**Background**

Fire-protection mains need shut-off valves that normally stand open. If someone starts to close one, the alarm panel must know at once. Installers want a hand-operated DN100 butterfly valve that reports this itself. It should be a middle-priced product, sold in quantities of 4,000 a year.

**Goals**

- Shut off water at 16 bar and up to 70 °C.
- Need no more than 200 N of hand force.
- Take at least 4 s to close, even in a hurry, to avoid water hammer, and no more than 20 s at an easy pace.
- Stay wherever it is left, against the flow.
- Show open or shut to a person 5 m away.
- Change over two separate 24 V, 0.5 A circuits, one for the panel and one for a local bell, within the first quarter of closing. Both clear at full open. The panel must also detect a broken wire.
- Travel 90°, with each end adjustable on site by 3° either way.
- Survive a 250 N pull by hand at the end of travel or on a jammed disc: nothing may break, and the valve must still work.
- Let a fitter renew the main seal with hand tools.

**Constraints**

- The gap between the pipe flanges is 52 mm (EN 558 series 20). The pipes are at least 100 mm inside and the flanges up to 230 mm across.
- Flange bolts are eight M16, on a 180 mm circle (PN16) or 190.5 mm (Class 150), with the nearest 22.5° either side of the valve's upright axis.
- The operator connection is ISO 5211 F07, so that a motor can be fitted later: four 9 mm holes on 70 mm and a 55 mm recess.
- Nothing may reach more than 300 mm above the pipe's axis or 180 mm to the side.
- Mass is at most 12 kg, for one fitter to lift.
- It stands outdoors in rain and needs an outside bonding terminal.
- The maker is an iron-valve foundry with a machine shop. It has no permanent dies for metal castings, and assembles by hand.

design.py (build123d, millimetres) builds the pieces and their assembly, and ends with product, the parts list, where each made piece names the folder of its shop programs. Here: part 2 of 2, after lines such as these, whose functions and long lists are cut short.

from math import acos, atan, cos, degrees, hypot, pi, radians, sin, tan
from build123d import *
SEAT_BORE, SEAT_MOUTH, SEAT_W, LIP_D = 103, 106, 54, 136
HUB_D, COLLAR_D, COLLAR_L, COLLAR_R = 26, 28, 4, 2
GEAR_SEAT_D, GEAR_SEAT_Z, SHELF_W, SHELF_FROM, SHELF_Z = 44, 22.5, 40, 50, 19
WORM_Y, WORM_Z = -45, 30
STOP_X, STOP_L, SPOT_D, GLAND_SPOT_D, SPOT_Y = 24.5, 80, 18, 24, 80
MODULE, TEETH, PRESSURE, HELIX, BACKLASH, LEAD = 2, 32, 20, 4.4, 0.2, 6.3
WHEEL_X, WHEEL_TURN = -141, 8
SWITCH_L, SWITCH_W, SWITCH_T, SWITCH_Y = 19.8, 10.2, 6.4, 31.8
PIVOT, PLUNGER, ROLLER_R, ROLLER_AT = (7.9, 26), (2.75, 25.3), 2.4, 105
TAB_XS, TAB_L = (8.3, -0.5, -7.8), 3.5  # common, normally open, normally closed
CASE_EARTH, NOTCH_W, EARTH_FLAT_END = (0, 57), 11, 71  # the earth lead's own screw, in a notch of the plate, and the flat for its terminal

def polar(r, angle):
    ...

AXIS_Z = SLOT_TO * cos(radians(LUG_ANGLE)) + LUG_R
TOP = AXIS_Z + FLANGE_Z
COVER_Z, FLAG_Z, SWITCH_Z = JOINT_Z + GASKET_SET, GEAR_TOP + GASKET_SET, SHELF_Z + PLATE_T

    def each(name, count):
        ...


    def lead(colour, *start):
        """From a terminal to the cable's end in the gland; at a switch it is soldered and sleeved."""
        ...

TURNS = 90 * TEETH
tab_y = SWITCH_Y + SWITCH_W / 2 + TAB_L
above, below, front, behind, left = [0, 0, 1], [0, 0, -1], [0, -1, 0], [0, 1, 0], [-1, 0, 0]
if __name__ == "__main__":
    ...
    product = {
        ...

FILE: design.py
        "joints": [
            {"name": "wheel", "type": "hinge", "on": "frame", "moves": "wheel", "at": [0, WORM_Y, TOP + WORM_Z], "axis": left, "range": [0, TURNS]},
            {"name": "disc", "type": "hinge", "on": "frame", "moves": "disc", "at": [0, 0, AXIS_Z], "axis": above, "range": [0, 90],  # each stop can be set by 5 either way
             "holds_by": ["Sector gear-1", "Worm-1"]},
            *[{"name": name, "type": "hinge", "on": "frame", "moves": name, "at": [*PIVOT, TOP + SWITCH_Z + (k + 0.5) * SWITCH_T], "axis": below, "range": [-1, 12]}
              for k, name in enumerate(("alarm lever", "bell lever"))],
        ],
        "couples": [{"follows": "disc", "drive": "wheel", "ratio": 1 / TEETH, "between": ["Sector gear-1", "Worm-1"]}],
        "stops": [{"joint": "disc", "at": 0, "between": ["Sector gear-1", "Stop screw-1"]}, {"joint": "disc", "at": 90, "between": ["Sector gear-1", "Stop screw-2"]}],
        "followers": [{"joint": name, "between": [f"Switch lever-{k + 1}", "Sector gear-1"], "toward": -1} for k, name in enumerate(("alarm lever", "bell lever"))],
        "cables": [
            *[lead(colour, x, tab_y, TOP + SWITCH_Z + SWITCH_T / 2 + z)  # doubled: the panel's loop runs in and out through each lug, so that a break shows
              for x, colour in zip(TAB_XS, ("white", "yellow", "red")) for z in (-0.7, 0.7)],
            *[lead(colour, x, tab_y, TOP + SWITCH_Z + 1.5 * SWITCH_T) for x, colour in zip(TAB_XS, ("black", "blue", "orange"))],
            lead("green", CASE_EARTH[0], CASE_EARTH[1] + 4, TOP + SHELF_Z + 0.9),
            {"d": 8, "finish": "black rubber", "through": [["frame", [0, SPOT_Y - 8, TOP + WORM_Z], behind], ["frame", [0, SPOT_Y + 50, TOP + WORM_Z], behind]]},  # ten cores; a metre long
        ],
        "order": [
            {"put": ["Body-1"]},
            {"put": ["Bush-1"], "path": [[0, 0, 60], [0, -60, 0]]},  # the ram reaches it through the neck
            {"put": ["Neck bush-1"], "from": above, "travel": 120},
            {"group": "top bush", "steps": [{"put": ["Top bush-1"]}, {"put": ["Stem O-ring-1"], "from": above, "travel": 20}]},  # the ring is folded into its groove
            {"put": ["@top bush"], "from": above, "travel": 40},
            {"put": ["Seat-1"], "from": front, "travel": 70},  # folded by hand to pass the band
            {"put": ["Disc-1"], "from": front, "travel": 60},  # pushed in edgewise and then turned shut
            {"put": ["Stem-1"], "from": above, "travel": 250},
            {"put": each("Disc pin", 2), "from": front, "travel": 50},  # first the pilot holes are tapered through hub and stem together, with the disc shut
            {"put": ["Key-1"], "from": [1, 0, 0], "travel": 20},
            {"put": ["Housing-1"], "from": above, "travel": 60},
            {"group": "gear", "steps": [{"put": ["Sector gear-1"]}, {"put": ["Journal O-ring-1"], "from": below, "travel": 15}]},
            {"put": ["@gear"], "from": above, "travel": 60},
            *[{"put": each(name, 4)[pair], "path": [[0, 0, -30], [0, away, 0]]}
              for name in ("Washer", "Spring washer", "Mounting bolt") for pair, away in ((slice(2), 80), (slice(2, 4), -80))],
            {"put": ["Worm-1"], "path": [[0, -6, 0], [0, 0, 50]]},
            {"put": each("Thrust washer", 2), "from": above, "travel": 40},
            {"put": ["Shaft seal-1"], "from": left, "travel": 20},
            {"put": ["Input shaft-1"], "from": left, "travel": 90},
            {"put": ["Worm pin-1"], "from": [0, *polar(1, 90 - WHEEL_TURN)], "travel": 40},
            {"put": each("Stop screw", 2), "from": behind, "travel": 80},
            {"put": each("Locknut", 2), "from": behind, "travel": 20},
            {"put": ["Switch plate-1"], "from": above, "travel": 50},
            {"put": each("Plate screw", 2), "from": above, "travel": 50},
            {"put": ["Ring terminal-1"], "from": above, "travel": 50},
            {"put": ["Case earth screw-1"], "from": above, "travel": 50},
            {"put": ["Switch-1", "Switch lever-1"], "from": above, "travel": 50},
            {"put": ["Switch-2", "Switch lever-2"], "from": above, "travel": 50},
            {"put": each("Switch screw", 2), "from": above, "travel": 50},
            {"put": ["Gland washer-1"], "from": behind, "travel": 20},
            {"put": ["Cable gland-1"], "from": behind, "travel": 30},
            {"put": ["Gasket-1"], "from": above, "travel": 30},
            {"group": "cover", "steps": [{"put": ["Cover-1"]}, {"put": ["Hub O-ring-1"], "from": above, "travel": 15}]},  # the ring is folded into its groove
            {"put": ["@cover"], "from": above, "travel": 30},
            {"put": each("Cover screw", 6), "from": above, "travel": 30},
            {"put": ["Flag gasket-1"], "from": above, "travel": 20},
            {"put": ["Flag-1"], "from": above, "travel": 20},
            {"put": each("Flag screw", 2), "from": above, "travel": 50},
            {"put": ["Handwheel-1"], "from": left, "travel": 40},
            {"put": ["Wheel washer-1"], "from": left, "travel": 30},
            {"put": ["Wheel screw-1"], "from": left, "travel": 40},
            {"put": ["Earth sleeve-1"], "from": front, "travel": 20},
            {"put": ["Earth screw-1"], "from": front, "travel": 30},
            {"put": ["Label-1"], "from": left, "travel": 20},
        ],
        "show": [{"move": {"wheel": TURNS}, "seconds": 4, "steady": True}, {"move": {"wheel": 0}, "seconds": 3, "steady": True}],
        "stands": False,
        "mounted": ["Body-1"],  # clamped between two pipe flanges
        "spec": {
            "volts": 24,
            "grams": 10000,
            "mates": [["Body-1", "PCD 70"]],
            "work": [{"drive": "wheel", "by": "hand", "out": "disc", "travel": 90, "newtons": 50000}],  # 50 N m to seat the disc
            "loads": [{"joint": "disc", "newton_metres": 50}, {"joint": "wheel", "newtons": 250}, {"in": "Body-1", "bar": 16}],
            "flows": [{"of": "water", "bar": 16, "in": [30, -16, AXIS_Z], "out": [30, 16, AXIS_Z], "open": {"wheel": TURNS}, "shut": {"wheel": 0},
                       "bore": (SEAT_BORE - HUB_D) / 2}],  # on each side of the open disc
        },
    }
